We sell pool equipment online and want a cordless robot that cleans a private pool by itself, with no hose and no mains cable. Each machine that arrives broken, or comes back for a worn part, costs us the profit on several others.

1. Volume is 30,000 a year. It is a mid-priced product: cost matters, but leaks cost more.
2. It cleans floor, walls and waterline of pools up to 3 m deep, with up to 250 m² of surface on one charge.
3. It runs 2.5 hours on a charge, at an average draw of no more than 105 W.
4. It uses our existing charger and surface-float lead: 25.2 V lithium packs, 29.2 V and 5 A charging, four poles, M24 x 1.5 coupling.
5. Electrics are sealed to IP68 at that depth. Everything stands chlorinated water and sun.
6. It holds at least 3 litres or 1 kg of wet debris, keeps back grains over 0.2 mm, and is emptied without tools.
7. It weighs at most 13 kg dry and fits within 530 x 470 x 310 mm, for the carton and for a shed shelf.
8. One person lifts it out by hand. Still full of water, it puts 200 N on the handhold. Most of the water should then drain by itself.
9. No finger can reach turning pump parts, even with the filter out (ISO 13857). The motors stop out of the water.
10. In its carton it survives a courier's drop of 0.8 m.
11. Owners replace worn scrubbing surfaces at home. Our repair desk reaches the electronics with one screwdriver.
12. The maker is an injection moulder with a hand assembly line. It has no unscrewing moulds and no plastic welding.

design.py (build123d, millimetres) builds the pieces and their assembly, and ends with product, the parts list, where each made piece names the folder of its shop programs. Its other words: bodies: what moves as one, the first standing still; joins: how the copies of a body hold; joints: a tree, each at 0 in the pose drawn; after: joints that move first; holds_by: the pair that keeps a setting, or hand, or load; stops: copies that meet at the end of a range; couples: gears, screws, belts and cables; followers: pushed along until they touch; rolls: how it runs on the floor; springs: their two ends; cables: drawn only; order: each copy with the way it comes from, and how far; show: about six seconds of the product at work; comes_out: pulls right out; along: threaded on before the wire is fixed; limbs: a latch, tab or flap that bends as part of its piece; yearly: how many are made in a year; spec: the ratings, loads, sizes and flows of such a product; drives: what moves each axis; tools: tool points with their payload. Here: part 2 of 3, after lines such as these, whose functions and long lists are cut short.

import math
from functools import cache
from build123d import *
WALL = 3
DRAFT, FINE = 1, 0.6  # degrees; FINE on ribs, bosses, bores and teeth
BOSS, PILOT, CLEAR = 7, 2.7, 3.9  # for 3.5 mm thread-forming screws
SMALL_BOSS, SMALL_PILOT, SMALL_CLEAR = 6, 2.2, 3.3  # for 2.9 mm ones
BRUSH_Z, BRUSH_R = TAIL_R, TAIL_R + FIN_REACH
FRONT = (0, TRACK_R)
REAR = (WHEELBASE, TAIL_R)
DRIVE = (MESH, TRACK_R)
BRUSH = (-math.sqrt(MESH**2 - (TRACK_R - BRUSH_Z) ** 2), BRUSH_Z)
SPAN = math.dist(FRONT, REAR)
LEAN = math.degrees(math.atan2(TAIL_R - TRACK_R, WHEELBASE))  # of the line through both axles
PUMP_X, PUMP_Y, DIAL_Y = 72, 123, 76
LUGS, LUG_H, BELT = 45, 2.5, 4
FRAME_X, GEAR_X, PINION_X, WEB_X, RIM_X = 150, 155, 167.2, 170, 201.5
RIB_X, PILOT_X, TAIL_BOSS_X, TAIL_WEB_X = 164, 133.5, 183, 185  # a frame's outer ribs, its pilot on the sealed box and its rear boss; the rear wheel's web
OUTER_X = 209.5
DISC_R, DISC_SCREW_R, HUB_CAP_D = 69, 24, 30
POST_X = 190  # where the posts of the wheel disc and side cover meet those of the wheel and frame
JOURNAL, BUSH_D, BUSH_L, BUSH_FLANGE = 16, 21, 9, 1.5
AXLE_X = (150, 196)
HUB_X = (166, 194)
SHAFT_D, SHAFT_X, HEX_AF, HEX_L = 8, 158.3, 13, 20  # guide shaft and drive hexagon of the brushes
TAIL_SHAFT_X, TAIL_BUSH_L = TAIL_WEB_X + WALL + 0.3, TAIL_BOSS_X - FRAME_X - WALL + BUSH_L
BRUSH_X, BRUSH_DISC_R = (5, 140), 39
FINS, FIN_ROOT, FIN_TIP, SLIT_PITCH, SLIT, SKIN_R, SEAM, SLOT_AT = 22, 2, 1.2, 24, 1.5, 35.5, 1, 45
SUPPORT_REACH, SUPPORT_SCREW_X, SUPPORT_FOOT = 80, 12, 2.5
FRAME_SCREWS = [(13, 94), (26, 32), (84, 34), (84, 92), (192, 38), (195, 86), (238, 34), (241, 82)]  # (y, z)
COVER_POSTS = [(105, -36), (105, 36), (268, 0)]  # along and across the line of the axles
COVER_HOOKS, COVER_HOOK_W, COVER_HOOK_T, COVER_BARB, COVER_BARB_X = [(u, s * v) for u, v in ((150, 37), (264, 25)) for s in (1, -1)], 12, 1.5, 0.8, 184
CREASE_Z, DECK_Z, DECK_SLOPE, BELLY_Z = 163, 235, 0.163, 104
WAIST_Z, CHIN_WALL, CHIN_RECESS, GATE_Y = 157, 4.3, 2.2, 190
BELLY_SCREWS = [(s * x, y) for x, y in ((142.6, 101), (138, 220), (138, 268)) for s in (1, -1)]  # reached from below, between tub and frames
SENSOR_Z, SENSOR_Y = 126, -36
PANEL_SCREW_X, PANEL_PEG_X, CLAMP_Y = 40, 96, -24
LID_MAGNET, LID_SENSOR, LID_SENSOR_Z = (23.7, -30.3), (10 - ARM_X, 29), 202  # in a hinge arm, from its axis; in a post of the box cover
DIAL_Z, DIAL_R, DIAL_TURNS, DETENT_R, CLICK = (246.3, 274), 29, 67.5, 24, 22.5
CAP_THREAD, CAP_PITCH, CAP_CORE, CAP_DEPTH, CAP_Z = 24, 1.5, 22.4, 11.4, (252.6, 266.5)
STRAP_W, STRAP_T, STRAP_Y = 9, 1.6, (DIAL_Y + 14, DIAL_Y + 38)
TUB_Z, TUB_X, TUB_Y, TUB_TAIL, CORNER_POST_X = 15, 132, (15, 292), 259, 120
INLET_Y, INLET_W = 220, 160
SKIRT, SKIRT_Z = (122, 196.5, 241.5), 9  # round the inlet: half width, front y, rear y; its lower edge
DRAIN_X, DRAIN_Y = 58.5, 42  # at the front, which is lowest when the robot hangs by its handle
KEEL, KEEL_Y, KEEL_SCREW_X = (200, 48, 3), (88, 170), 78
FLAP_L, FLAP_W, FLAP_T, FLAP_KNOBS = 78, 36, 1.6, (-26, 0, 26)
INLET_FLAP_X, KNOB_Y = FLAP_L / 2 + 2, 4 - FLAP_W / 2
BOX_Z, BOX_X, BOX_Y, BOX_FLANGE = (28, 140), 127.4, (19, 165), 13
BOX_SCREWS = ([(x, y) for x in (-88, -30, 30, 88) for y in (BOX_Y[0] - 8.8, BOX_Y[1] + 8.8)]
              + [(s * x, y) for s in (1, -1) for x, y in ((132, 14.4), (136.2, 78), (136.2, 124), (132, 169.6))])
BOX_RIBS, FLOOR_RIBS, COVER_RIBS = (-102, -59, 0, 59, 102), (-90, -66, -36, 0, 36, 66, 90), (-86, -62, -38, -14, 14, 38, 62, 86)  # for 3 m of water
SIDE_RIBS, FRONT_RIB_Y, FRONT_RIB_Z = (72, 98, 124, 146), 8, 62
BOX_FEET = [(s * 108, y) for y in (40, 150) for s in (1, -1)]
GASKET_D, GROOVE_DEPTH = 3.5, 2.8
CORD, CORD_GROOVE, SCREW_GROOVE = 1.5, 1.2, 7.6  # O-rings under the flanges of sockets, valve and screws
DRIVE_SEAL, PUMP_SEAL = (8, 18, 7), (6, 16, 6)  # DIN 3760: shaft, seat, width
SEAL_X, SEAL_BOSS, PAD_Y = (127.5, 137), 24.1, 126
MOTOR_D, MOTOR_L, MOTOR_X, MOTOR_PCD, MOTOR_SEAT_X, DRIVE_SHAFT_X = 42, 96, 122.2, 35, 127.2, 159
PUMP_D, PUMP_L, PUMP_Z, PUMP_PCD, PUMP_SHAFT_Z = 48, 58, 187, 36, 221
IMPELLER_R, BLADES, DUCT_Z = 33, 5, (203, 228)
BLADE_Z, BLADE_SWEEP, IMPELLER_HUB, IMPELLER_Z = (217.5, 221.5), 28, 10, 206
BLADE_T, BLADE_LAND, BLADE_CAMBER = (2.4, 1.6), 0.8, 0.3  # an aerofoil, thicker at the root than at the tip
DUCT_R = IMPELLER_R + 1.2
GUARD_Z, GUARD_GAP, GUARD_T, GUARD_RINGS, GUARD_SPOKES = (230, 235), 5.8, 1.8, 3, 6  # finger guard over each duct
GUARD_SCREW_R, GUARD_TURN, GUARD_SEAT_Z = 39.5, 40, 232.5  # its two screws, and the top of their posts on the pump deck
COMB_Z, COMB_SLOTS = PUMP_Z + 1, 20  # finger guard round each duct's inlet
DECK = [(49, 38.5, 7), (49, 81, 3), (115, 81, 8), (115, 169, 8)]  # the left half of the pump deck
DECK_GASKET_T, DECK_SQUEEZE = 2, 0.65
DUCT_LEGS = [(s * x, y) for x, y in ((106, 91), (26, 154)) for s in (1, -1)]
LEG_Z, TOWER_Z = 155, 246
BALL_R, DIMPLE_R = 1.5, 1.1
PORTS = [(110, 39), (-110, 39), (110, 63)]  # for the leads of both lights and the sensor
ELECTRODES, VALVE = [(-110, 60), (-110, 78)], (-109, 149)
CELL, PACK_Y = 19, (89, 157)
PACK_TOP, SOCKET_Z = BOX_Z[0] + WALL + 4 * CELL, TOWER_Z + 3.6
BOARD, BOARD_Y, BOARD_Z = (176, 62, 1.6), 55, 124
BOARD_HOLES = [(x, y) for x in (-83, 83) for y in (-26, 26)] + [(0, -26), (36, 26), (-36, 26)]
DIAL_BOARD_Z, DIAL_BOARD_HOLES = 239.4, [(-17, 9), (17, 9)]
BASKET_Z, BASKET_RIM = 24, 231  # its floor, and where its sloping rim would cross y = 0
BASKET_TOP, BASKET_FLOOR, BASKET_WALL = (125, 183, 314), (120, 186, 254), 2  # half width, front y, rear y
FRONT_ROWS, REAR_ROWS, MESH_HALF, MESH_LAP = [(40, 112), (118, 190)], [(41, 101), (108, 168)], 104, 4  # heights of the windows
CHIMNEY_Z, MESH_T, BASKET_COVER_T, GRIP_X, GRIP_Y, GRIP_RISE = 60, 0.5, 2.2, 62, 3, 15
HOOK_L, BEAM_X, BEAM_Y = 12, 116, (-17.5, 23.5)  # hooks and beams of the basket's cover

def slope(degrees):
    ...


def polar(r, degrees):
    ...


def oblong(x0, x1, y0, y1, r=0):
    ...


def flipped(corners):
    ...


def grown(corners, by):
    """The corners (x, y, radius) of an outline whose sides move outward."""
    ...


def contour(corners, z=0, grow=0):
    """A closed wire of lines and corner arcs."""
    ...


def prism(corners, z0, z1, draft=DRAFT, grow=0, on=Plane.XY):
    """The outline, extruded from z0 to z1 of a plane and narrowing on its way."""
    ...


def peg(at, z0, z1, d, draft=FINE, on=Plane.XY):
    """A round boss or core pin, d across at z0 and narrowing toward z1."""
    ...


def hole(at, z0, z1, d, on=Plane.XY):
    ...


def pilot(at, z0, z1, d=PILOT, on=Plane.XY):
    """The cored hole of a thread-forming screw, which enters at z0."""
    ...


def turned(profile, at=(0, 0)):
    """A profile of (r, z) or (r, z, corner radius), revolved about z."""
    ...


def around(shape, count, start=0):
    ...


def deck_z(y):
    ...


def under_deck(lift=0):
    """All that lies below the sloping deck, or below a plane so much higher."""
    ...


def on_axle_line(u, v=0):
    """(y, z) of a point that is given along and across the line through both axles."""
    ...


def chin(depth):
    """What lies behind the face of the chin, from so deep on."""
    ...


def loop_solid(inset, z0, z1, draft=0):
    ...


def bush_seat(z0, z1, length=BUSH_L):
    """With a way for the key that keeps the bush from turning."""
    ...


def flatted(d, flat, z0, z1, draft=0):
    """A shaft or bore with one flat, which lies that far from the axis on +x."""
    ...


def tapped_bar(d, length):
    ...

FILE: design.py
def make_guide_shaft():
    return tapped_bar(SHAFT_D, 2 * SHAFT_X)


def make_rear_shaft():
    return tapped_bar(SHAFT_D, 2 * TAIL_SHAFT_X)


def strut(a, b, t):
    """The outline of a rib from one point to another."""
    a, b = Vector(a), Vector(b)
    side = (b - a).normalized().cross(Vector(0, 0, t / 2))
    return [(p.X, p.Y) for p in (a + side, b + side, b - side, a - side)]


def hook_outline(at, inward, outward, along=0):
    """Round a hook of the side cover, whose barb points away from the line of the axles."""
    (u, v), way = at, math.copysign(1, at[1])
    return oblong(u - COVER_HOOK_W / 2 - along, u + COVER_HOOK_W / 2 + along, *sorted((v - way * (COVER_HOOK_T + inward), v + way * outward)))


def hook_tower(at, wall=0):
    """It stands on a side frame, hollow from the inner side, and a barb catches under its roof."""
    top = COVER_BARB_X + 2.4 - wall
    return Pos(*FRONT) * Rot(0, 0, LEAN) * prism(hook_outline(at, 4.4, 4.4, 3.4), FRAME_X, top, FINE, -wall)


def make_left_frame():
    """Carries the axles and pinions of one side, and centres the sealed box by the boss of its shaft seal. Drawn in (y, z), with z along the axles."""
    face, inner = FRAME_X + WALL, FRAME_X + WALL - BUSH_L
    line = Pos(*FRONT) * Rot(0, 0, LEAN)
    spoke = lambda at, r, turn: strut(at, Vector(at) + polar(r, turn), 2.4)
    upper, lower, hind, high, *rear = FRAME_SCREWS
    with BuildPart() as frame:
        add(line * loop_solid(5, face, FRAME_X, DRAFT))
        add([peg(at, FRAME_X, inner, BUSH_D + 6) for at in (BRUSH, REAR)] + [peg(DRIVE, FRAME_X, PILOT_X, SEAL_BOSS + 6), peg(REAR, face, TAIL_BOSS_X, BUSH_D + 7)])
        add(peg(FRONT, face, HUB_X[0] - BUSH_FLANGE - 0.4, JOURNAL + 7))
        # Ribs on both faces lead the axles' moments into sockets on the tub's posts
        add([prism(spoke(FRONT, r, turn), face, RIB_X, FINE) for r, turn in ((53, 26), (28, 0), (53, -26), (44, -60), (53, 85), (53, -105))])
        add([prism(strut(FRONT, at, 2.6), FRAME_X, inner + 0.2, FINE) for at in (upper, lower, BRUSH, DRIVE)] + [prism(strut(*ends, 2.6), FRAME_X, inner + 0.2, FINE) for ends in ((BRUSH, lower), (upper, DRIVE))])
        add([prism(strut(*ends, 2.6), FRAME_X, PILOT_X + 2.7, FINE) for ends in ((DRIVE, high), (DRIVE, hind), (DRIVE, lower), (lower, hind), (hind, high))])
        add([prism(spoke(REAR, 32, LEAN + turn), face, TAIL_BOSS_X - 2, FINE, 0.2) for turn in (0, 90, 270)])
        add([prism(spoke(REAR, 64, LEAN + turn), face, WEB_X - 1.5, FINE, 0.1) for turn in (141, 219)])
        add([line * prism(oblong(start, SPAN, v - 1.3, v + 1.3), face, top, FINE) for v in (-10, 10) for start, top in ((220, WEB_X - 1.5), (SPAN - 30, TAIL_BOSS_X - 2))])
        add([prism(strut(*ends, 2.6), FRAME_X, inner + 0.2, FINE) for near, far in zip(rear[:1:-1], rear[1::-1]) for ends in ((REAR, near), (near, far))])
        sockets = [(at, PILOT_X + 2.5 if at in (lower, hind, high) else inner) for at in FRAME_SCREWS]
        add([peg(FRONT, FRAME_X, inner, JOURNAL + 6)] + [peg(at, FRAME_X, end, BOSS + 5.2) for at, end in sockets])
        add([peg(FRONT, AXLE_X[0] - WALL, inner, 12, -FINE)] + [peg(at, FRAME_X, end, BOSS + 0.3, -FINE) for at, end in sockets], mode=Mode.SUBTRACT)
        bay = [(78, -56, 4), (280, -40, 4), (280, 40, 4), (78, 56, 4)]  # ribs that back the track
        add(line * (prism(bay, face, face + 22, FINE, 2) - prism(bay, face, face + 22, -FINE, -0.2)))
        add([line * prism(oblong(u - 0.9, u + 0.9, -v, v), face, face + 12, FINE) for u, v in ((135, 52), (165, 50), (220, 45.5))])
        add([peg(on_axle_line(*at), face, POST_X, 11) for at in COVER_POSTS] + [hook_tower(at) for at in COVER_HOOKS])
        add([peg(on_axle_line(*at), face, POST_X, 5.6, -FINE) for at in COVER_POSTS] + [hook_tower(at, 2.4) for at in COVER_HOOKS], mode=Mode.SUBTRACT)
        add([line * prism(hook_outline(at, 1.2, 0.1, 0.4), COVER_BARB_X, POST_X, -FINE) for at in COVER_HOOKS], mode=Mode.SUBTRACT)
        add([Pos(*at) * bush_seat(face, inner) for at in (BRUSH, DRIVE)] + [Pos(*REAR) * bush_seat(TAIL_BOSS_X, inner, TAIL_BUSH_L)], mode=Mode.SUBTRACT)
        add([peg(DRIVE, inner, PILOT_X, SEAL_BOSS - 0.25, -FINE), peg(DRIVE, PILOT_X, PILOT_X + 0.8, SEAL_BOSS + 1.2, 45)], mode=Mode.SUBTRACT)
        add([hole(FRONT, AXLE_X[0], HUB_X[0], JOURNAL - 0.08), peg(FRONT, HUB_X[0] - 1, HUB_X[0] - 3, JOURNAL + 1, 20)], mode=Mode.SUBTRACT)  # the axle's seat has no draft
        add([hole(FRONT, inner, face, 5.4)] + [hole(at, FRAME_X, face, CLEAR) for at in FRAME_SCREWS], mode=Mode.SUBTRACT)
    return frame.part


def make_right_frame():
    with BuildPart() as frame:
        add(mirror(make_left_frame(), Plane.XY, mode=Mode.PRIVATE))
    return frame.part


def cover_body(wall=0):
    """The side cover's outside or room: it lies outside the track's edge, where it guides the ends of the inner teeth, under a low ridge."""
    start, ridge, rim = RIM_X + 1 - bool(wall), OUTER_X - 0.7 - wall, 0.7 * wall
    roof = prism([(-80, start), (80, start), (80, ridge - 4), (0, ridge, 60), (-80, ridge - 4)], 28 + 1.8 * wall, 400, 0, on=Plane.YZ)
    return (loop_solid(LUG_H + BELT + 0.7 + rim, start, OUTER_X, 2) & roof) - peg((0, 0), start, OUTER_X, 2 * (DISC_R + 1 + rim), -2)


def make_side_cover():
    """The same piece on both sides; x runs along the line of the axles. It stands on three posts, and four hooks snap into the frame."""
    roof = lambda v: OUTER_X - 2 - abs(v) / 20
    with BuildPart() as cover:
        add(cover_body())
        chamfer([e for e in cover.edges() if e.bounding_box().min.Z > RIM_X + 3 and e.center().X > 100 and e.bounding_box().size.X < 60], 1.2)
        add(cover_body(2.5), mode=Mode.SUBTRACT)
        add(turned(oblong(HUB_CAP_D / 2 - 1, HUB_CAP_D / 2, RIM_X, OUTER_X), (SPAN, 0)) - cover_body(0.5), mode=Mode.SUBTRACT)  # a ring round the rear axle
        for at in COVER_POSTS:
            add(peg(at, POST_X, roof(at[1]), 7.8, -FINE) + peg(at, POST_X, POST_X - 8, 6.25) - peg(at, POST_X - 8, roof(at[1]), 3.8))
        for u, v in COVER_HOOKS:
            way, barb, t = math.copysign(1, v), COVER_BARB_X - 0.05, COVER_HOOK_T
            hook = [(-t - 0.25, roof(v)), (-t, barb - 4), (-0.7, barb - 4), (COVER_BARB, barb - 1), (COVER_BARB, barb - 0.3), (0, barb), (0, barb + 3),
                    (COVER_BARB + 0.05, RIM_X + 1), (COVER_BARB + 0.1, roof(v))]
            add(prism([(v + way * across, z) for across, z in hook], u - COVER_HOOK_W, u + COVER_HOOK_W, 0, on=Plane.YZ) & prism(hook_outline((u, v), 2, 2), barb - 4, OUTER_X, -FINE))
    return cover.part


# ---------------------------------------------------------------- brushes

def make_brush_skin():
    """A mat of slit fins that is wrapped round the hubs: its two edges hook into one slot, so that it is changed with the roller in place.
    z = 0 is its middle and +z its outer end, and the seam lies on +x."""
    half, root = (BRUSH_X[1] - BRUSH_X[0]) / 2, SKIN_R + 2.5
    waist = SKIN_R - half * slope(FINE)
    def fin(first):
        with BuildPart() as blade:
            add(prism([(root - 1, -FIN_ROOT / 2), (BRUSH_R, -FIN_TIP / 2, 0.4), (BRUSH_R, FIN_TIP / 2, 0.4), (root - 1, FIN_ROOT / 2)], -half, half, 0))
            add(prism([(0, -half), (60, -half), (60, half - 12), (BRUSH_R + 0.1, half - 12), (BRUSH_R + 0.1, half, 7), (0, half)], -5, 5, 0, on=Plane.XZ), mode=Mode.INTERSECT)
            slits = [first + k * SLIT_PITCH - half for k in range(6) if first + k * SLIT_PITCH < 2 * half - 8]
            add([prism(oblong(root + 1, 60, -5, 5), z - SLIT / 2, z + SLIT / 2, 0) for z in slits], mode=Mode.SUBTRACT)
        return blade.part
    with BuildPart() as skin:
        add(turned([(SKIN_R, -half), (root, -half), (root, half), (SKIN_R, half), (waist, 0)]))
        add([key for z in (half - 10, 10 - half) for key in around(prism(oblong(waist - 2.4, SKIN_R + 1, -2, 2), 0, z, FINE), 4)])  # keys
        hooks = [(waist - 5.5, -2.2), (waist - 3.3, -3.6), (waist - 1.5, -3.6), (waist - 1.5, 3.6), (waist - 3.3, 3.6), (waist - 5.5, 2.2)]
        add([prism(hooks, 0, z, FINE) for z in (half - 10, 10 - half)])
        add(prism(oblong(0, root + 1, -SEAM / 2, SEAM / 2), -half, half, 0), mode=Mode.SUBTRACT)
        add(around(fin(SLIT_PITCH), FINS // 2, -180 / FINS) + around(fin(SLIT_PITCH / 2), FINS // 2, 180 / FINS), clean=False)
    return skin.part


def make_brush_hub():
    """An end disc and half of a brush's core, over which the skin is stretched; z = 0 is the disc's outer face."""
    length, r = (BRUSH_X[1] - BRUSH_X[0]) / 2 + WALL - 0.5, 1.02 * SKIN_R
    with BuildPart() as hub:
        add(turned([(0, 0), (BRUSH_DISC_R, 0, 1), (BRUSH_DISC_R, WALL), (0, WALL)]))
        add(peg((0, 0), WALL, length, 2 * r) - peg((0, 0), WALL, length, 2 * r - 6.6, -FINE))
        add([peg((0, 0), WALL, HEX_L + 2.5, 19.4), peg((0, 0), HEX_L, HEX_L + 12, 13.2)])
        add(around(prism(oblong(9, r - 2, -0.9, 0.9), WALL, HEX_L, FINE), 4))
        add(around(prism(oblong(r - 5, r + 1, -1.6, 1.6), 12, length, -FINE), 4, SLOT_AT), mode=Mode.SUBTRACT)
        add(around(hole((21, 0), 0, WALL, 12), 4, 45), mode=Mode.SUBTRACT)
        add([prism([polar((HEX_AF + 0.15) / math.sqrt(3), 60 * k) for k in range(6)], 0, HEX_L, FINE), peg((0, 0), HEX_L, HEX_L + 12, SHAFT_D + 0.55)], mode=Mode.SUBTRACT)
    return hub.part


def make_centre_support():
    """Holds a guide shaft between two brushes. Origin on the shaft"""
    low = TUB_Z - SUPPORT_FOOT - BRUSH_Z
    with BuildPart() as support:
        add(prism(oblong(-1.8, 1.8, -14, 52.5), low, 30, FINE))
        add(prism([(-14, low), (52.5, low), (52.5, 2, 4), (38, 18, 6), (-14, 12, 10)], -5, 5, 0, on=Plane.YZ), mode=Mode.INTERSECT)
        add(prism([(-4, 40, 2), (4, 40, 2), (19, 60, 6), (19, SUPPORT_REACH + 7, 6), (-19, SUPPORT_REACH + 7, 6), (-19, 60, 6)], low, low + SUPPORT_FOOT, 0))
        add([hole((0, 0), -5, 5, SHAFT_D - 0.06, Plane.YZ), *(hole((s * SUPPORT_SCREW_X, SUPPORT_REACH), low, 0, CLEAR) for s in (1, -1))], mode=Mode.SUBTRACT)
    return support.part


# ---------------------------------------------------------------- chassis tub

def tub_x(z):
    return TUB_X - (BELLY_Z - z) * slope(FINE)


def tub_body(wall=0):
    low, lean = TUB_Z + wall, (BELLY_Z - TUB_Z - wall) * slope(FINE)
    tail = TUB_TAIL + (TUB_Y[1] - TUB_TAIL) * wall / (BELLY_Z - TUB_Z)
    return Solid.make_loft([contour(oblong(-tub_x(low), tub_x(low), TUB_Y[0] + lean, tail, 5), low, -wall),
                            contour(oblong(-TUB_X, TUB_X, *TUB_Y, 5), BELLY_Z, -wall)], True)


def drive_notch(grow=0):
    """The cut-out, in (y, z), through which a gearmotor's shaft comes down."""
    y, z = DRIVE
    return grown([(y - 24, z - 23, 12), (y + 24, z - 23, 12), (y + 25, BELLY_Z + 10), (y - 25, BELLY_Z + 10)], grow)


def inlet(grow=0):
    return prism(oblong(-INLET_W / 2, INLET_W / 2, INLET_Y - 16, INLET_Y + 16, 4), TUB_Z, BASKET_Z + 12, grow=grow)


def tub_bay(wall=0):
    """The front wall leans out over the brush, round the ribs of the sealed box."""
    half, foot = BOX_RIBS[-1] + 7 - wall, FRONT_RIB_Z - 6
    lean = (BELLY_Z - foot) * slope(DRAFT)
    return Solid.make_loft([contour(oblong(lean - half, half - lean, TUB_Y[0] + 1.2 + wall, 30), foot), contour(oblong(-half, half, FRONT_RIB_Y - 4.5 + wall, 30), BELLY_Z)], True)


def tub_pins(side):
    return [pilot(at, side * FRAME_X, side * (TUB_X + 1), on=Plane.YZ) for at in FRAME_SCREWS]


def support_screws():
    return [(s * SUPPORT_SCREW_X, y) for y in (BRUSH[0] + SUPPORT_REACH, REAR[0] - SUPPORT_REACH) for s in (1, -1)]


def keel_screws():
    return [(s * KEEL_SCREW_X, y) for y in KEEL_Y for s in (1, -1)]

def make_tub():
    """At 17.5 m3/h the gap under its skirt costs 1.1 kPa, which holds the robot to a wall with 12 N; the jets add 4 N."""
    flange = [(-134, -11, 6), (134, -11, 6), (148, 20, 20), (148, 280, 20), (112, 308, 20), (-112, 308, 20), (-148, 280, 20), (-148, 20, 20)]
    floor, (post_y, post_z), (half, front, _) = TUB_Z + WALL, FRAME_SCREWS[0], BASKET_FLOOR
    with BuildPart() as tub:
        add([tub_body(), tub_bay(), prism(flange, BELLY_Z, BELLY_Z - WALL, 0)])
        skirt = oblong(-SKIRT[0], *SKIRT, 8)
        add(prism(skirt, TUB_Z, SKIRT_Z, 2) - prism(skirt, TUB_Z, SKIRT_Z, -2, -2.2))
        for s in (1, -1):
            add([peg(at, s * (TUB_X - 2), s * FRAME_X, BOSS + 0.4, on=Plane.YZ) for at in FRAME_SCREWS[1:]])
            add([peg(FRAME_SCREWS[0], s * CORNER_POST_X, s * FRAME_X, BOSS + 0.6, on=Plane.YZ),
                 prism(oblong(post_y - 1.2, post_y + 1.2, post_z, BELLY_Z - 1), s * CORNER_POST_X, s * 142, FINE, on=Plane.YZ)])
        add([tub_body(WALL), tub_bay(WALL)], mode=Mode.SUBTRACT)
        add([inlet(2) & prism(oblong(-99, 99, 0, 300), floor, 99, 0), *(peg(at, floor, BASKET_Z, BOSS) for at in support_screws())])
        add([prism(oblong(x - 1, x + 1, 26, TUB_TAIL - 8), floor, BASKET_Z, FINE) for x in (-98, 98)])
        add([prism(oblong(-120, 120, 175, 177), floor, BASKET_Z, FINE), *(peg(at, floor, BOX_Z[0] - 1, BOSS) for at in keel_screws())])
        for s in (1, -1):  # ramps that lead the basket onto the inlet
            add(prism(oblong(s * (half + 1), s * (TUB_X - 2), INLET_Y - 1.2, INLET_Y + 1.2), floor, 66, FINE)
                - prism([(s * half, 38), (s * TUB_X, 67), (s * half, 67)], -INLET_Y + 5, -INLET_Y - 5, 0, on=Plane.XZ))
            add(prism(oblong(s * 96.8, s * 99.2, 176, front - 0.8), floor, 56, FINE) - prism([(front, 38), (front, 57), (178, 57)], s * 90, s * 105, 0, on=Plane.YZ))
        add(inlet(), mode=Mode.SUBTRACT)
        for s in (1, -1):
            add([prism(drive_notch(), s * (TUB_X - 6), s * FRAME_X, 0, on=Plane.YZ), *tub_pins(s)], mode=Mode.SUBTRACT)
            add([prism(oblong(x - 7, x + 7, DRAIN_Y - 14, DRAIN_Y + 8, 2), TUB_Z, floor, 0) for x in (s * DRAIN_X + k * 17.5 for k in (-1.5, -0.5, 0.5, 1.5))], mode=Mode.SUBTRACT)
            add([hole((s * DRAIN_X + x, DRAIN_Y - KNOB_Y), TUB_Z, floor, 3.7) for x in FLAP_KNOBS], mode=Mode.SUBTRACT)
        add([hole(at, TUB_Z, floor, CLEAR) for at in BOX_FEET] + [hole(at, BELLY_Z - WALL, BELLY_Z, CLEAR) for at in BELLY_SCREWS], mode=Mode.SUBTRACT)
        add([hole(at, TUB_Z, BASKET_Z - 1.4, PILOT) for at in support_screws()] + [pilot(at, TUB_Z, BOX_Z[0] - 2.4) for at in keel_screws()], mode=Mode.SUBTRACT)
    return tub.part


def make_keel_plate():
    """Trim weight under the tub: it holds the centre of mass 9 mm below the centre of buoyancy."""
    with BuildPart() as plate:
        with BuildSketch():
            RectangleRounded(*KEEL[:2], 6)
            with GridLocations(2 * KEEL_SCREW_X, 0, 2, 1):
                Circle(2.25, mode=Mode.SUBTRACT)
        extrude(amount=KEEL[2])
    return plate.part


def make_flap():
    """A one-way flap with three knobs that are pulled through a wall: two on the inlet, two on the drains."""
    knob = [(0, 0), (1.8, 0), (1.8, -WALL), (2.4, -WALL), (2.4, -WALL - 0.6), (1.2, -WALL - 2.6), (0, -WALL - 2.6)]
    with BuildPart() as flap:
        with BuildSketch():
            RectangleRounded(FLAP_L, FLAP_W, 3)
        extrude(amount=FLAP_T)
        add([turned(knob, (x, KNOB_Y)) for x in FLAP_KNOBS])
    return flap.part


def make_sensor_clamp():
    """Presses the sensor into the front panel and draws the panel against the chin. Drawn in (x, z), with z toward the front."""
    screws, back, front = [(s * PANEL_SCREW_X, SENSOR_Z) for s in (1, -1)], -CLAMP_Y, WALL - CLAMP_Y
    with BuildPart() as clamp:
        with BuildSketch(Plane.XY.offset(back)):
            with Locations((0, SENSOR_Z)):
                SlotCenterToCenter(2 * PANEL_SCREW_X, 14)
                Circle(15)
        extrude(amount=WALL, taper=FINE)
        add([peg(at, front, 42, 12) & Plane.XZ.location.inverse() * chin(CHIN_WALL + 0.05) for at in screws] + [peg((0, SENSOR_Z), front, -SENSOR_Y - 4.5, 27.5)])
        add([peg(at, front, 42, BOSS + 0.4, -FINE) + hole(at, back, front, CLEAR) for at in screws] + [peg((0, SENSOR_Z), back, 32, 22.5, -FINE)], mode=Mode.SUBTRACT)
    return clamp.part


# ---------------------------------------------------------------- sealed box and pumps

def box_outline():
    return oblong(-BOX_X, BOX_X, *BOX_Y, 6)


def box_body(wall=0):
    return prism(box_outline(), BOX_Z[1], BOX_Z[0] + wall, FINE, -wall)


def motor_screws():
    return [(DRIVE[0] + a, DRIVE[1] + b) for a, b in (polar(MOTOR_PCD / 2, 45 + 90 * k) for k in range(4))]


def seal_seat(at, mouth, floor, d, on=Plane.XY):
    """The DIN 3760 seat of a shaft seal, with its lead-in of 15 degrees."""
    return hole(at, mouth, floor, d, on) + peg(at, mouth, mouth + math.copysign(1.5, floor - mouth), d + 0.7, 15, on)


def sealed_hole(at, face, back, on=Plane.XY):
    """For an M4 screw whose flange stops on the wall, with an O-ring squeezed by a fifth in the pocket under it."""
    return hole(at, face, back, 4.3, on) + hole(at, face, face + math.copysign(CORD_GROOVE, back - face), SCREW_GROOVE, on)


def box_pins(side):
    """The seat of a shaft seal, the gearmotor's pilot hole and its screw holes."""
    seat = [seal_seat(DRIVE, side * SEAL_X[1], side * SEAL_X[0], DRIVE_SEAL[1], Plane.YZ), hole(DRIVE, side * 128, side * 121, 14.1, Plane.YZ)]
    return seat + [sealed_hole(at, side * MOTOR_SEAT_X, side * 121, Plane.YZ) for at in motor_screws()]


def flange_notches():
    """They let the lower shell's front bosses pass."""
    return [hole(at, BOX_Z[1] - 5, BOX_Z[1] + 5, BOSS + 1.6) for at in BELLY_SCREWS[:2]]


def make_motor_box():
    low, top = BOX_Z
    floor, half = low + WALL, 3.5 * CELL + 0.7
    with BuildPart() as box:
        add([box_body(), prism(box_outline(), top, top - WALL, 0, BOX_FLANGE), prism(box_outline(), top - WALL, top - 5.4, DRAFT, 4.6)])
        add([peg(at, top - WALL, top - 12, BOSS) for at in BOX_SCREWS] + [peg(at, low, TUB_Z + WALL, BOSS + 0.5) for at in BOX_FEET])
        for s in (1, -1):  # a collar and a shelf close the tub's cut-out round each shaft
            wall_x, below = s * (BOX_X - 2), prism(oblong(-200, 200, 0, 99), 0, BELLY_Z - 0.2, 0)
            add(prism(drive_notch(-0.2), wall_x, s * MOTOR_SEAT_X, 0, on=Plane.YZ) & below)
            add((prism(drive_notch(-0.2), wall_x, s * 131, FINE, on=Plane.YZ) - prism(drive_notch(-2.6), wall_x, s * 131, -FINE, on=Plane.YZ)) & below)
            add(prism(oblong(DRIVE[0] - 24.5, DRIVE[0] + 24.5, BELLY_Z - 2.6, BELLY_Z - 0.2), wall_x, s * (BOX_X + BOX_FLANGE), FINE, on=Plane.YZ))
            add(peg(DRIVE, wall_x, s * SEAL_X[1], SEAL_BOSS, on=Plane.YZ))
        add([Solid.make_loft([contour(oblong(x - t, x + t, BOX_Y[1] - 2.5, BOX_Y[1] + depth), z) for z, t, depth in ((top - 1, 1.8, 11), (low, 0.7, 5))], True)
             for x in BOX_RIBS])
        add([prism(oblong(x - 1.2, x + 1.2, BOX_Y[0] + 2, BOX_Y[1] - 2), low, low - 8.5, FINE) for x in FLOOR_RIBS])
        chamfered = prism([(FRONT_RIB_Y - 1, top), (FRONT_RIB_Y - 1, BELLY_Z + 4), (BOX_Y[0] + 1, FRONT_RIB_Z), (BOX_Y[0] + 3, FRONT_RIB_Z), (BOX_Y[0] + 3, top)], -BOX_X, BOX_X, 0, on=Plane.YZ)
        add([prism(oblong(x - 1.7, x + 1.7, FRONT_RIB_Y, BOX_Y[0] + 2.8), top - 1, FRONT_RIB_Z, FINE) & chamfered for x in BOX_RIBS])
        add(box_body(WALL), mode=Mode.SUBTRACT)
        under_motor = prism([(BOX_Y[0], floor), (70, floor), (70, floor + 10), (42, 54), (30, 60), (24.3, 70), (BOX_Y[0], 70)], -BOX_X, BOX_X, 0, on=Plane.YZ)
        add([prism(oblong(x - 1.4, x + 1.4, BOX_Y[0] + 2, 72), floor, DRIVE[1], FINE) & under_motor for x in BOX_RIBS])  # gussets that meet the front ribs
        add([Solid.make_loft([contour(oblong(s * (BOX_X - depth), s * (BOX_X - 2), y - t, y + t), z) for z, t, depth in ((floor, 1.8, 17), (top - 6.5, 0.8, 11))], True)
             for s in (1, -1) for y in SIDE_RIBS])
        add([prism(oblong(s * MOTOR_X, s * (BOX_X - 2), y - 3.5, y + 3.5), floor, DRIVE[1] + 19, 0) for s in (1, -1) for y, _ in motor_screws()[:2]])  # square seats for the gearmotors
        add([prism(oblong(x - 1.1, x + 1.1, BOX_Y[0] + 2, PACK_Y[0] - 1 if abs(x) < half else BOX_Y[1] - 2), floor, floor + 12, FINE) for x in BOX_RIBS])
        add([prism(oblong(s * half, s * (half + 2), PACK_Y[0] + 6, PACK_Y[1] - 6), floor, floor + 26, FINE) for s in (1, -1)])  # fence round the battery
        add([prism(oblong(-60, 60, y, y + way), floor, floor + 12, FINE) for y, way in ((PACK_Y[0] - 0.2, -2), (PACK_Y[1] + 0.2, 1.8))])
        add(prism(box_outline(), top, top - GROOVE_DEPTH, 0, 3) - prism(box_outline(), top, top - GROOVE_DEPTH, 0, -1.4), mode=Mode.SUBTRACT)
        add([pilot(at, top, top - 10.7) for at in BOX_SCREWS] + [pilot(at, TUB_Z + WALL, low + 0.7) for at in BOX_FEET], mode=Mode.SUBTRACT)
        add(box_pins(1) + box_pins(-1) + flange_notches(), mode=Mode.SUBTRACT)
    return box.part


def make_box_gasket():
    """A ring of round cord, which the cover squeezes by a fifth."""
    path = contour(box_outline(), 0, 0.8)
    with BuildPart() as gasket:
        with BuildSketch(Plane(path @ 0, z_dir=path % 0)):
            Circle(GASKET_D / 2)
        sweep(path=path)
    return gasket.part


def make_battery_pad():
    with BuildPart() as pad:
        with BuildSketch():
            RectangleRounded(100, 40, 3)
        extrude(amount=4)
    return pad.part


def pump_screws():
    return [(s * PUMP_X + a, PUMP_Y + b) for s in (1, -1) for a, b in (polar(PUMP_PCD / 2, 45 + 90 * k) for k in range(4))]


def board_screws():
    return [(-u, BOARD_Y + v) for u, v in BOARD_HOLES]


def dial_board_screws():
    return [(-u, DIAL_Y + v) for u, v in DIAL_BOARD_HOLES]


def towers(wall=0):
    """Two for the pump motors and one for the dial."""
    top = BOX_Z[1]
    return [peg((s * PUMP_X, PUMP_Y), top, PUMP_Z + WALL - wall, PUMP_D + 9 - 2 * wall, DRAFT) for s in (1, -1)] + [peg((0, DIAL_Y), top, TOWER_Z - wall, 58 - 2 * wall)]


def make_box_cover():
    low = BOX_Z[1]
    top = low + WALL
    stop_ends = [Vector(*polar(DETENT_R, s * (90 - DIAL_TURNS))) + Vector(0, DIAL_Y) for s in (1, -1)]
    with BuildPart() as cover:
        add([prism(box_outline(), low, top, 0, BOX_FLANGE), *towers()])
        add(prism(box_outline(), low, low - 4, DRAFT, -WALL - 0.3) - prism(box_outline(), low, low - 4, -DRAFT, -WALL - 2.3))
        add([peg((s * PUMP_X, PUMP_Y), PUMP_Z + WALL, PUMP_Z + 11, 22) for s in (1, -1)] + [peg((0, DIAL_Y), TOWER_Z, SOCKET_Z, 24)])
        add([prism(oblong(x - 1.2, x + 1.2, BOX_Y[0] - 3, BOX_Y[1] + 3), top, top + 10, FINE) for x in COVER_RIBS])
        add([peg(at, top, LEG_Z, BOSS + 0.4) for at in DUCT_LEGS] + [peg(at, low, BOARD_Z, SMALL_BOSS + 0.2) for at in board_screws()])
        add([prism(oblong(x - 1.3, x + 1.3, PAD_Y - 18, PAD_Y + 18), low, PACK_TOP + 3, FINE) for x in (-38, 38)])  # ribs that bear on the battery's pad
        add(prism(oblong(21.9, 25.2, DIAL_Y - 8.5, DIAL_Y + 8.5), TOWER_Z, TOWER_Z + 3, 0) - [hole((p.X, p.Y), TOWER_Z, TOWER_Z + 3, 6.1) for p in stop_ends])  # the dial's stop
        between = sum(y for _, y in ELECTRODES) / 2  # a rib breaks the film of water that stays between the electrodes
        add([prism(oblong(ELECTRODES[0][0] - 14, ELECTRODES[0][0] + 14, between - 1.1, between + 1.1), top, top + 9, FINE), peg(LID_SENSOR, top, LID_SENSOR_Z + 2.5, 11.4)])
        add([*towers(WALL), peg(LID_SENSOR, LID_SENSOR_Z, low, 5.1, -FINE)], mode=Mode.SUBTRACT)
        add([peg(at, TOWER_Z - WALL, DIAL_BOARD_Z, 5.4) for at in dial_board_screws()])
        for s in (1, -1):
            add([seal_seat((s * PUMP_X, PUMP_Y), PUMP_Z + 11, PUMP_Z + WALL, PUMP_SEAL[1]), hole((s * PUMP_X, PUMP_Y), PUMP_Z, PUMP_Z + WALL, 13.1)], mode=Mode.SUBTRACT)
        add([sealed_hole(at, top, low) for at in ELECTRODES] + [hole(VALVE, top, top - CORD_GROOVE, 16)], mode=Mode.SUBTRACT)
        add([sealed_hole(at, PUMP_Z + WALL, PUMP_Z) for at in pump_screws()] + [Pos(0, DIAL_Y) * flatted(16.4, 7.65, SOCKET_Z, TOWER_Z - WALL, FINE)], mode=Mode.SUBTRACT)
        add([hole((0, DIAL_Y), SOCKET_Z, SOCKET_Z - CORD_GROOVE, 20.2), *(hole(at, top, top - CORD_GROOVE, 12) for at in PORTS), *flange_notches()], mode=Mode.SUBTRACT)
        add([hole(at, low, top, d) for spots, d in ((BOX_SCREWS, CLEAR), (PORTS, 8.2), ([VALVE], 12.2)) for at in spots], mode=Mode.SUBTRACT)
        add([pilot(at, LEG_Z, top - 0.5) for at in DUCT_LEGS] + [pilot(at, BOARD_Z, low, SMALL_PILOT) for at in board_screws()], mode=Mode.SUBTRACT)
        add([hole(at, DIAL_BOARD_Z, TOWER_Z - 1.2, 1.7) for at in dial_board_screws()], mode=Mode.SUBTRACT)
        add([hole(polar(DETENT_R, 90 + k * CLICK), TOWER_Z, TOWER_Z - 0.8, 2 * DIMPLE_R).moved(Pos(0, DIAL_Y)) for k in range(-3, 4)], mode=Mode.SUBTRACT)
    return cover.part


def duct_leg(at, wall=0):
    return peg(at, DUCT_Z[1], LEG_Z + 1.25 * wall, 13.4 - 2 * wall)


def strap_slot(r=0):
    return oblong(-STRAP_W / 2, STRAP_W / 2, STRAP_Y[1] - STRAP_T / 2, STRAP_Y[1] + STRAP_T / 2, r)


def guard_screws():
    return [(s * (PUMP_X + a), PUMP_Y + b) for s in (1, -1) for a, b in (polar(GUARD_SCREW_R, GUARD_TURN + 180 * k) for k in range(2))]


def comb_slots():
    """The water's way in, through the comb that a duct lets down round its motor's tower."""
    low, r = DUCT_Z[0], DUCT_R
    bell = turned([(0, low + 3), (r + 0.3, low + 3), (r + 1.8, low), (r + 4, low), (r + 4, COMB_Z), (0, COMB_Z)])
    return around(prism(oblong(r - 1, r + 3.5, -GUARD_GAP / 2, GUARD_GAP / 2), low + 3, COMB_Z, -FINE) & bell, COMB_SLOTS, 180 / COMB_SLOTS)


def make_pump_deck():
    """Two ducts under a plate that parts the suction side from the outlets and the dial's well. Their combs keep fingers from the impellers' undersides."""
    (low, top), r = DUCT_Z, DUCT_R
    with BuildPart() as deck:
        add(prism(DECK + flipped(DECK), top, top - WALL, 0))
        add([prism(oblong(x - 1.1, x + 1.1, 42, PUMP_Y - 22), top - WALL, top - 13, FINE) for x in (-46, 46)])
        add([turned([(0, top), (r + 3.2, top), (r + 2.7, COMB_Z), (0, COMB_Z)], (s * PUMP_X, PUMP_Y)) for s in (1, -1)] + [duct_leg(at) for at in DUCT_LEGS])
        add([peg(at, top, GUARD_SEAT_Z, SMALL_BOSS) for at in guard_screws()])
        add([turned([(0, top), (r, top), (r + 0.3, low + 3), (r + 0.5, COMB_Z + 1), (r + 1.3, COMB_Z), (0, COMB_Z)], (s * PUMP_X, PUMP_Y)) for s in (1, -1)], mode=Mode.SUBTRACT)
        add([Pos(s * PUMP_X, PUMP_Y) * slot for slot in comb_slots() for s in (1, -1)], mode=Mode.SUBTRACT)
        add([pilot(at, GUARD_SEAT_Z, top - WALL, SMALL_PILOT) for at in guard_screws()], mode=Mode.SUBTRACT)
        add([duct_leg(at, 2) + hole(at, LEG_Z, LEG_Z + 5, CLEAR) for at in DUCT_LEGS] + [hole((0, DIAL_Y), low, top, 2 * DIAL_R + 1)], mode=Mode.SUBTRACT)
        add(prism(strap_slot(), top - WALL, top, 0, 0.1), mode=Mode.SUBTRACT)
    return deck.part


def make_deck_gasket():
    """Soft closed-cell foam on the pump deck. It hugs the dial's tower, and the grille panel's skirts press into it."""
    half = DUCT_R + GUARD_T + 0.3
    window = [(PUMP_X + u * half, PUMP_Y + v * half, 14 if u == v else half - 1) for u, v in ((-1, -1), (1, -1), (1, 1), (-1, 1))]  # for a guard and its lugs
    with BuildPart() as gasket:
        with BuildSketch():
            add(Face(contour(DECK + flipped(DECK))))
            add(Face(contour(strap_slot(0.4), grow=0.4)), mode=Mode.SUBTRACT)
            add([Face(contour(window)), Face(contour(flipped(window)))], mode=Mode.SUBTRACT)
            for spots, d in ((DUCT_LEGS, 9.4), ([(0, DIAL_Y)], 2 * DIAL_R - 3)):
                with Locations(*spots):
                    Circle(d / 2, mode=Mode.SUBTRACT)
        extrude(amount=DECK_GASKET_T)
    return gasket.part


def make_impeller_guard():
    """Rings on spokes over a duct's mouth, which stay when the lid lifts the grille. It is screwed to two posts, and under a push its rim lands on the deck.
    It is of the impeller's blue compound, and shows between the slats as that does."""
    (low, top), rim, cup = GUARD_Z, DUCT_Z[1] + 0.3, SMALL_BOSS / 2 + 0.2
    half = cup + GUARD_T
    lug = [(DUCT_R, -half), (GUARD_SCREW_R + half, -half, half - 0.5), (GUARD_SCREW_R + half, half, half - 0.5), (DUCT_R, half)]
    socket = [(0, rim), (cup + 0.5, rim), (cup, rim + 0.5), (cup - 0.04, GUARD_SEAT_Z), (SMALL_CLEAR / 2, GUARD_SEAT_Z), (SMALL_CLEAR / 2, top), (0, top)]
    gaps = [DUCT_R - k * (GUARD_GAP + GUARD_T) for k in range(1, GUARD_RINGS + 1)]
    with BuildPart() as guard:
        add([peg((0, 0), top, rim, 2 * (DUCT_R + GUARD_T)), *around(prism(lug, top, rim, FINE), 2)])
        add([peg((0, 0), top, rim, 2 * DUCT_R, -FINE), *around(turned(socket, (GUARD_SCREW_R, 0)), 2)], mode=Mode.SUBTRACT)
        add(peg((0, 0), top, low, 2 * (DUCT_R - GUARD_GAP)))
        add([peg((0, 0), top, low, 2 * r, -FINE) - peg((0, 0), top, low, 2 * (r - GUARD_GAP)) for r in gaps], mode=Mode.SUBTRACT)
        add(around(prism(oblong(0, DUCT_R + GUARD_T / 2, -GUARD_T / 2, GUARD_T / 2), top, low, FINE), GUARD_SPOKES))
        add(peg((0, 0), top, low, GUARD_GAP, -FINE), mode=Mode.SUBTRACT)
    return guard.part


def blade_section(r, thick, below=None):
    """A cambered aerofoil with a blunt nose and a land at its tail, on the chord that spans the blade at radius r; with below, all from its middle down to that height."""
    x, half = polar(r, BLADE_SWEEP)
    stations = [k / 6 for k in range(7)]

    def flank(side):
        def point(s):
            along = s**2
            middle = BLADE_Z[0] + (BLADE_Z[1] - BLADE_Z[0]) * along - 4 * BLADE_CAMBER * along * (1 - along)
            depth = BLADE_LAND + (thick - BLADE_LAND) * 2.6 * s * (1 - along)
            return Vector(x, half * (1 - 2 * along), middle + side * depth / 2)
        return Edge.make_spline([point(s) for s in stations], parameters=stations)

    if below is None:
        upper, lower = flank(1), flank(-1)
    else:
        upper = flank(0)
        lower = Edge.make_line(*[(x, side * (half + (z - below) * slope(3)), below) for side, z in zip((1, -1), BLADE_Z)])
    return Wire([upper, Edge.make_line(upper @ 1, lower @ 1), lower, Edge.make_line(lower @ 0, upper @ 0)])


def blade_sweep(below=None, reach=IMPELLER_R + 7):
    """A twisted blade between its root section and its tip section."""
    return Solid.make_loft([blade_section(r, thick, below) for r, thick in zip((IMPELLER_HUB - 1.5, reach), BLADE_T)], True)


def make_impeller():
    """Turning anticlockwise, seen from above, it lifts about 8.7 m3/h against 3.7 kPa and takes 0.10 N m at 2800 rpm; the seal takes 0.02.
    That head is spent in the basket's windows, the skirt, flaps and mesh, the finger guards and the outlet."""
    low, top = IMPELLER_Z, DUCT_Z[1]
    with BuildPart() as impeller:
        add(turned([(0, low), (IMPELLER_HUB, low), (IMPELLER_HUB - 0.38, top, 1.2), (0, top)]))
        add(around(blade_sweep(low - 1) - peg((0, 0), top, low - 1, 2 * IMPELLER_HUB - 0.8, DRAFT), BLADES), mode=Mode.SUBTRACT)  # draft under the blades
        add(around(blade_sweep() & hole((0, 0), low, top, 2 * IMPELLER_R), BLADES))
        add(peg((0, 0), low, top - 2.5, 2 * IMPELLER_HUB - 4.8) - peg((0, 0), low, top, 10, -FINE), mode=Mode.SUBTRACT)
        add([flatted(6.05, 2.53, PUMP_SHAFT_Z, low, -FINE), hole((0, 0), low, top, 3.3), peg((0, 0), PUMP_SHAFT_Z + 2.5, top, 6.6, -2)], mode=Mode.SUBTRACT)
    return impeller.part


# ---------------------------------------------------------------- filter basket

def basket_at(z):
    """Half width, front y and rear y of the basket's outside at a height."""
    rims = (BASKET_RIM - DECK_SLOPE * y for y in (BASKET_TOP[1], BASKET_TOP[1], BASKET_TOP[2]))
    return [low + (top - low) * (z - BASKET_Z) / (rim - BASKET_Z) for low, top, rim in zip(BASKET_FLOOR, BASKET_TOP, rims)]


def basket_body(wall=0):
    return Solid.make_loft([contour(oblong(-x, x, front, rear, 8), z, -wall) for z in (BASKET_Z + wall, 210) for x, front, rear in [basket_at(z)]], True)


def side_window(low, high):
    return [(198, low, 4), (basket_at(low)[2] - 15, low, 4), (basket_at(high)[2] - 15, high, 4), (198, high, 4)]


def basket_pins(way):
    """The windows of one wall; way is the direction that it faces."""
    if way[1] == "X":
        side = int(way[0] + "1")
        return [prism(side_window(*row), side * 114, side * 150, -FINE, on=Plane.YZ) for row in REAR_ROWS]
    step = (2 * MESH_HALF + 6) / 4
    columns = [(k * step - MESH_HALF, (k + 1) * step - MESH_HALF - 6) for k in range(4)]
    if way == "-Y":
        return [prism(oblong(*column, *row, 4), -192, -150, -FINE, on=Plane.XZ) for column in columns for row in FRONT_ROWS]
    def pin(column, low, high):
        """Its sill falls outward, square to the leaning wall."""
        start, reach = basket_at(low)[2] - 3, 40
        fall, draft = basket_at(low + reach)[2] - basket_at(low)[2], reach * slope(FINE)
        return Plane.XZ * Solid.make_loft([contour(oblong(*column, low + 0.6, high, 4), -start), contour(oblong(*column, low - fall, high, 4), -start - reach, draft)], True)
    return [pin(column, *row) for column in columns for row in REAR_ROWS]


def chimney(wall=0):
    """It slips 12 mm over the tub's inlet, with a gap of 0.4."""
    return prism(oblong(-INLET_W / 2, INLET_W / 2, INLET_Y - 16, INLET_Y + 16, 4), BASKET_Z, CHIMNEY_Z - 1.5 * wall, grow=4.25 - wall)


def make_basket():
    """A frame that is moulded over four panels of mesh"""
    half, front, rear = BASKET_TOP
    lift = BASKET_RIM - DECK_Z
    with BuildPart() as basket:
        add([basket_body() & under_deck(lift), (prism(oblong(-half - 3, half + 3, front - 3, rear + 3, 10), 170, 210, 0) & under_deck(lift)) - under_deck(lift - 2.2)])
        hook = rim_plane().from_local_coords((0, 0, -HOOK_L))  # ribs under the rim, on which the cover's hooks catch
        ribs = [prism(oblong(s * (half - 1.5), s * (half + 3), y - 1, y + 1), 193, 170, FINE) for s in (1, -1) for y in (hook.Y - 6, hook.Y + 6)]
        add([(rib & under_deck(lift - 1)) - under_deck(hook.Z - deck_z(hook.Y)) for rib in ribs])
        add(basket_body(BASKET_WALL) - chimney(), mode=Mode.SUBTRACT)
        add([chimney(BASKET_WALL), prism(oblong(-INLET_W / 2, INLET_W / 2, INLET_Y - 16, INLET_Y + 16, 4), BASKET_Z, BASKET_Z + 1.6, 45, 3.6)], mode=Mode.SUBTRACT)
        for s in (1, -1):
            x = s * INLET_FLAP_X
            window = oblong(x - 37, x + 37, INLET_Y - 10, INLET_Y + 16, 3)
            add([prism(window, CHIMNEY_Z - 4, CHIMNEY_Z, 0), prism(window, CHIMNEY_Z - 3.01, CHIMNEY_Z - 1.5, 35, 0.9),
                 *(hole((x + k, INLET_Y + KNOB_Y), CHIMNEY_Z - 4, CHIMNEY_Z, 3.7) for k in FLAP_KNOBS)], mode=Mode.SUBTRACT)
        add([pin for way in ("+X", "-X", "+Y", "-Y") for pin in basket_pins(way)], mode=Mode.SUBTRACT)
        add(basket_meshes(0.2), mode=Mode.SUBTRACT)
    return basket.part


def mesh_plane(way):
    """The plane of the mesh that lies flush in the inner face of a wall of the basket; its origin is level with the floor."""
    low, high, k = basket_at(BASKET_Z), basket_at(BASKET_Z + 100), ("X", "-Y", "+Y").index(way.lstrip("+-") if way[1] == "X" else way)
    lean = (high[k] - low[k]) / 100
    if way[1] == "X":
        side = int(way[0] + "1")
        return Plane((side * (low[0] - BASKET_WALL), 0, BASKET_Z), (0, 1, 0), (1, 0, -side * lean)).offset(-MESH_T * (side < 0))
    inward = 1 if way == "-Y" else -1
    return Plane((0, low[k] + inward * BASKET_WALL, BASKET_Z), (-inward, 0, 0), (0, inward, -inward * lean)).offset(-MESH_T)


def basket_meshes(proud=0):
    """The four panels in their places, or their room, which stands proud of the walls."""
    panels = {"-Y": make_front_mesh(), "+Y": make_rear_mesh(), "+X": make_side_mesh(), "-X": make_side_mesh()}
    return [mesh_plane(way).offset(-proud * (way == "+X")) * Solid.extrude(panel.faces().sort_by(Axis.Z)[0], (0, 0, MESH_T + proud)) for way, panel in panels.items()]


def mesh(corners, holes=(), slots=()):
    """A panel of woven polyester filter cloth with 180 micron openings; its weave is drawn as a plain sheet"""
    with BuildPart() as panel:
        with BuildSketch():
            add(Face(contour(corners)))
            for slot in slots:
                add(Face(contour(slot)), mode=Mode.SUBTRACT)
            if holes:
                with Locations(*holes):
                    Circle(4.5, mode=Mode.SUBTRACT)
        extrude(amount=MESH_T)
    return panel.part


def wall_mesh(rows, way):
    rise = mesh_plane(way).y_dir.Z
    return mesh(grown(oblong(-MESH_HALF, MESH_HALF, (rows[0][0] - BASKET_Z) / rise, (rows[1][1] - BASKET_Z) / rise, 1), MESH_LAP))


def make_front_mesh():
    return wall_mesh(FRONT_ROWS, "-Y")


def make_rear_mesh():
    return wall_mesh(REAR_ROWS, "+Y")


def make_side_mesh():
    return mesh(grown([(y, z - BASKET_Z, 1) for y, z, _ in side_window(REAR_ROWS[0][0], REAR_ROWS[1][1])], MESH_LAP - 1))


def make_cover_mesh():
    return mesh(oblong(-119.8, 119.8, -59, 60.6, 6), [(-GRIP_X, GRIP_Y), (GRIP_X, GRIP_Y)], [oblong(-BEAM_X - 0.3, BEAM_X + 0.3, y - 1.6, y + 1.6, 1) for y in BEAM_Y])


def rim_plane():
    y = (BASKET_TOP[1] + BASKET_TOP[2]) / 2
    return Plane((0, y, BASKET_RIM - DECK_SLOPE * y), (1, 0, 0), (0, DECK_SLOPE, 1))


def hook_slots():
    return [prism(oblong(s * 126.2, s * 128.45, -10, 10), 5, -HOOK_L - 0.1, FINE) for s in (1, -1)]


def make_basket_cover():
    """Ten windows round the grip, moulded over their mesh, and a hook at each end; it lies on z = 0."""
    t, barb = BASKET_COVER_T, -HOOK_L - 0.1
    hook = [(128.25, 0), (130.3, 0), (130.1, barb - 4), (128.6, barb - 4), (126.7, barb - 0.7), (126.7, barb), (128.25, barb)]
    windows = [oblong(s * a, s * b, *row, 6) for s in (1, -1) for a, b in ((3, 52), (58, 117)) for row in ((-56, -21), (27, 58))]
    windows += [[(s * 80, -14, 2), (s * 117, -14, 6), (s * 117, 20, 6), (s * 80, 20, 2), (s * 89, GRIP_Y, 20)] for s in (1, -1)]
    with BuildPart() as cover:
        add(prism(oblong(-130.5, 130.5, -68, 68, 17), 0, t, 0))
        add(make_cover_mesh(), mode=Mode.SUBTRACT)
        add(prism(oblong(-121.8, 121.8, -62.6, 62.6, 8), 0, -3, 0) - prism(oblong(-120.2, 120.2, -61, 61, 6.4), 0, -3, 0))
        add([prism(oblong(-BEAM_X, BEAM_X, y - 0.9, y + 0.9), 0, -12, FINE) for y in BEAM_Y])
        add([prism(oblong(s * 120.1, s * 121.9, BEAM_Y[0] - 12, BEAM_Y[1] + 12), 0, -9, FINE) for s in (1, -1)])
        add([prism([(s * x, z) for x, z in hook], -10, 10, 0, on=Plane.XZ) & prism(oblong(-140, 140, -9, 9), 0, -20, FINE) for s in (1, -1)])
        add([prism(window, 0, t, 0) for window in windows] + hook_slots() + [hole((s * GRIP_X, GRIP_Y), 0, t, SMALL_CLEAR) for s in (1, -1)], mode=Mode.SUBTRACT)
    return cover.part


def make_basket_grip():
    """An oval bar on two posts, which stand on z = 0."""
    with BuildPart() as grip:
        with BuildSketch(Plane.XY.offset(GRIP_RISE)):
            SlotOverall(156, 32)
        extrude(amount=2.8)
        fillet(grip.edges().group_by(Axis.Z)[-1], 1.5)
        add([peg((s * GRIP_X, 0), GRIP_RISE, 0, SMALL_BOSS + 1) for s in (1, -1)])
        add([pilot((s * GRIP_X, 0), 0, GRIP_RISE, SMALL_PILOT) for s in (1, -1)], mode=Mode.SUBTRACT)
    return grip.part


# ---------------------------------------------------------------- boards

# Headers of the main board, of which only those with the same job are alike: series, pins, middle of the pin row, and where the mouth points (None: away from the board)
HEADERS = {"J1": ("VH", 2, (-23, 17), 90), "J2": ("VH", 4, (-5, 17), 90), "J3": ("XH", 6, (-13, -17), None), "J4": ("XH", 6, (13, -17), None),
           "J5": ("XH", 5, (-60, 21.5), 90), "J6": ("XH", 5, (60, 21.5), 90), "J7": ("XH", 2, (-78.5, -16), 180), "J8": ("XH", 2, (78.5, -16), 0),
           "J9": ("XH", 4, (-78.5, 8), 180), "J10": ("XH", 3, (78.5, 14), 0), "J11": ("XH", 6, (18, 21.5), 90)}
DIAL_BOARD_R, DIAL_HEADER, LIGHT_BOARD = (9.5, 24), (0, 16), (90, 14)

def make_main_board():
    with BuildPart() as board:
        with BuildSketch():
            RectangleRounded(*BOARD[:2], 3)
            with Locations(*BOARD_HOLES):
                Circle(1.6, mode=Mode.SUBTRACT)
            for _, pins, at, _ in (HEADERS["J1"], HEADERS["J2"]):  # pins of the power headers
                with Locations(at), GridLocations(3.96, 0, pins, 1):
                    Circle(0.85, mode=Mode.SUBTRACT)
        extrude(amount=BOARD[2])
    return board.part


def make_dial_board():
    with BuildPart() as board:
        with BuildSketch():
            Circle(DIAL_BOARD_R[1])
            Circle(DIAL_BOARD_R[0], mode=Mode.SUBTRACT)
            with Locations(*DIAL_BOARD_HOLES):
                Circle(1.6, mode=Mode.SUBTRACT)
        extrude(amount=BOARD[2])
    return board.part


def make_light_board():
    with BuildPart() as board:
        with BuildSketch():
            RectangleRounded(*LIGHT_BOARD, 2)
        extrude(amount=BOARD[2])
    return board.part


# ---------------------------------------------------------------- bought parts

def round_part(profile):
    with BuildPart() as part:
        add(turned(profile))
    return part.part


def make_screw(d, length, head_d=0, head_h=0):
    """A pan head screw with a cross recess; without a head's sizes, a pointed thread-forming one."""
    tip = (0.1 * d, 0.8 * d) if not head_d else (0.38 * d, 0.12 * d)
    head_d, head_h = head_d or 1.9 * d, head_h or 0.83 * d
    with BuildPart() as screw:
        add(turned([(0, -length), (tip[0], -length), (d / 2, tip[1] - length), (d / 2, 0), (head_d / 2, 0), (head_d / 2, head_h, 0.52 * head_h), (0, head_h)]))
        add(around(prism(oblong(-0.28 * head_d, 0.28 * head_d, -0.1 * d, 0.1 * d), head_h, 0.4 * head_h, 0), 4)[:2], mode=Mode.SUBTRACT)
    return screw.part


def make_flange_screw(length):
    """M4, with a button head on a flange."""
    with BuildPart() as screw:
        add(turned([(0, -length), (1.5, -length), (2, 0.5 - length), (2, 0), (4.7, 0), (4.7, 0.8), (3.7, 0.8), (2.4, 2.2, 1.5), (0, 2.2)]))
        add(prism([polar(2.5 / math.sqrt(3), 60 * k) for k in range(6)], 2.2, 0.7, 0), mode=Mode.SUBTRACT)
    return screw.part


def make_ring(bore, outside, height):
    return round_part(oblong(bore / 2, outside / 2, 0, height))


def make_nut(d, flats, height):
    with BuildPart() as nut:
        with BuildSketch():
            RegularPolygon(flats / 2, 6, major_radius=False)
            Circle(d / 2, mode=Mode.SUBTRACT)
        extrude(amount=height)
    return nut.part


def make_shaft_seal(bore, outside, height):
    """Two lips with grease between them, in a rubber case that is 0.2 larger than its seat."""
    r, rim = bore / 2, outside / 2 + 0.1
    return round_part([(r, 0), (rim - 0.4, 0), (rim, 0.4), (rim, height), (rim - 1.5, height), (rim - 1.5, height - 1.5), (r + 1.2, height - 1.5), (r + 1.2, height),
                       (r, height), (r, height - 1), (r + 0.8, height / 2), (r, 1)])


def motor_case(profile, pcd):
    """Its face lies on z = 0, with four M4 holes."""
    with BuildPart() as case:
        add(turned(profile))
        add(around(hole((pcd / 2, 0), 0, -8, 4), 4, 45), mode=Mode.SUBTRACT)
    return case.part


def make_gearmotor():
    """Planetary gearbox, motor and encoder cap."""
    r = MOTOR_D / 2
    return motor_case([(4.05, 3), (7, 3), (7, 0), (r - 1, 0), (r, -1), (r, -42), (r - 1, -42), (r - 1, -44), (r - 0.3, -44), (r - 0.3, 8 - MOTOR_L), (r - 3, 8 - MOTOR_L),
                       (r - 3, -MOTOR_L), (0, -MOTOR_L), (0, -20.05), (4.05, -20.05)], MOTOR_PCD)


def make_pump_motor():
    r = PUMP_D / 2
    return motor_case([(3.05, 2), (6.5, 2), (6.5, 0), (r - 1, 0), (r, -1), (r, 14 - PUMP_L), (r - 0.8, 14 - PUMP_L), (r - 0.8, -PUMP_L, 2), (0, -PUMP_L), (0, -30.05), (3.05, -30.05)], PUMP_PCD)


def make_motor_shaft(d, inside, length, flat, flat_length, thread):
    """It stands out from the motor's face, with a flat and a tapped end."""
    with BuildPart() as shaft:
        add(turned([(0, -inside), (d / 2, -inside), (d / 2, length - 0.5), (d / 2 - 0.5, length), (thread / 2, length), (thread / 2, length - 10), (0, length - 10)]))
        add(prism(oblong(flat, d, -d, d), length, length - flat_length, 0), mode=Mode.SUBTRACT)
    return shaft.part


def make_battery():
    """Seven groups of four 18650 cells in shrink sleeve, with the protection board on their front ends."""
    with BuildPart() as pack:
        with BuildSketch(Plane.XZ.offset(-PACK_Y[1])):
            with Locations((0, 2 * CELL)):
                with GridLocations(CELL, CELL, 7, 4):
                    Circle(CELL / 2)
                Rectangle(6.5 * CELL, 3.5 * CELL)
        extrude(amount=PACK_Y[1] - PACK_Y[0])
        add(prism(oblong(-50, 50, 18, 66, 3), -PACK_Y[0], 5 - PACK_Y[0], 0, on=Plane.XZ))
    return pack.part


def make_sensor():
    """z points forward, from the floor of the scoop."""
    return round_part([(0, 3.2), (9.3, 3.2, 0.6), (9.3, 1.5), (10, 1.5), (10, 2.6), (12, 2.6, 1), (12, -1.8), (14, -1.8), (14, -4.5), (11, -4.5), (11, -18), (0, -18)])


def make_socket():
    """Its flange stands on z = 0: an M16 x 1 shank with a flat below; above, a drained collar round an M24 x 1.5 barrel with four contacts."""
    rim = DIAL_Z[1] - SOCKET_Z
    with BuildPart() as socket:
        add(turned([(0, 0), (18.8, 0), (18.7, rim, 0.8), (16.5, rim, 0.8), (16.1, 3), (CAP_THREAD / 2, 3), (CAP_THREAD / 2, 13.4), (11.1, 14.2), (11.1, 15.3), (8, 15.3), (8, 6), (0, 6)]))
        add([flatted(16, 7.5, 0, -17), *around(hole((4, 0), 6, 13, 2), 4)])
        add(around(prism(oblong(15, 20, -3, 3), 3, 7, 0), 2), mode=Mode.SUBTRACT)
    return socket.part


def make_lead_socket():
    """Its flange stands on z = 0: an M8 x 0.5 shank below, an M8 x 1 barrel above."""
    with BuildPart() as socket:
        add([hole((0, 0), -9, 10, 8), make_nut(7, 14, 3)])
    return socket.part


def make_relief_valve():
    """Its flange stands on z = 0: an M12 x 1.5 shank below, and a cap over the umbrella above."""
    with BuildPart() as valve:
        add([hole((0, 0), -10, 3, 12), make_nut(11, 19, 3), turned([(0, 3), (8, 3), (8, 10, 2), (0, 10)])])
        add([hole((0, 0), -10, 2, 7), *around(prism(oblong(6.5, 9, -2, 2), 4, 7, 0), 4)], mode=Mode.SUBTRACT)
    return valve.part


def make_lead_plug():
    """z = 0 is the end of the barrel on which it is screwed."""
    return round_part([(0, 0), (4, 0), (4, -6.5), (5.5, -6.5), (5.5, 2), (4.6, 2), (4.6, 11), (2.9, 12), (2.5, 15), (0, 15)])


def make_ring_terminal():
    """Its barrel is bent square to the ring."""
    with BuildPart() as terminal:
        add([make_ring(4.3, 8, 0.8), prism(oblong(3, 7, -1.6, 1.6), 0, 0.8, 0), hole((7, 0), 0, 10, 3.4)])
    return terminal.part


def make_magnet(d, height):
    return round_part([(0, 0), (d / 2 - 0.2, 0), (d / 2, 0.2), (d / 2, height - 0.2), (d / 2 - 0.2, height), (0, height)])


def make_o_ring(bore, cord):
    return make_solid(Solid.make_torus((bore + cord) / 2, cord / 2))


def make_plug(series, pins, upright):
    """A keyed header with its plug, standing on the board; a lying one opens toward +x."""
    pitch, depth, height, reach = {"XH": (2.5, 5.8, 9.8, 12), "VH": (3.96, 8.5, 16.5, 17)}[series]
    half = (pins - 1) * pitch / 2 + 2.2
    with BuildPart() as plug:
        if upright:
            add([prism(oblong(-half, half, -3.4, depth - 3.4), 0, height - 2.8, 0), prism(oblong(0.7 - half, half - 0.7, -2.6, 1.6), 0, height, 0)])
        else:
            add([prism(oblong(-2, reach - 3, -half, half), 0, depth, 0), prism(oblong(0, reach, 0.7 - half, half - 0.7), 0.8, depth - 0.8, 0)])
    return plug.part
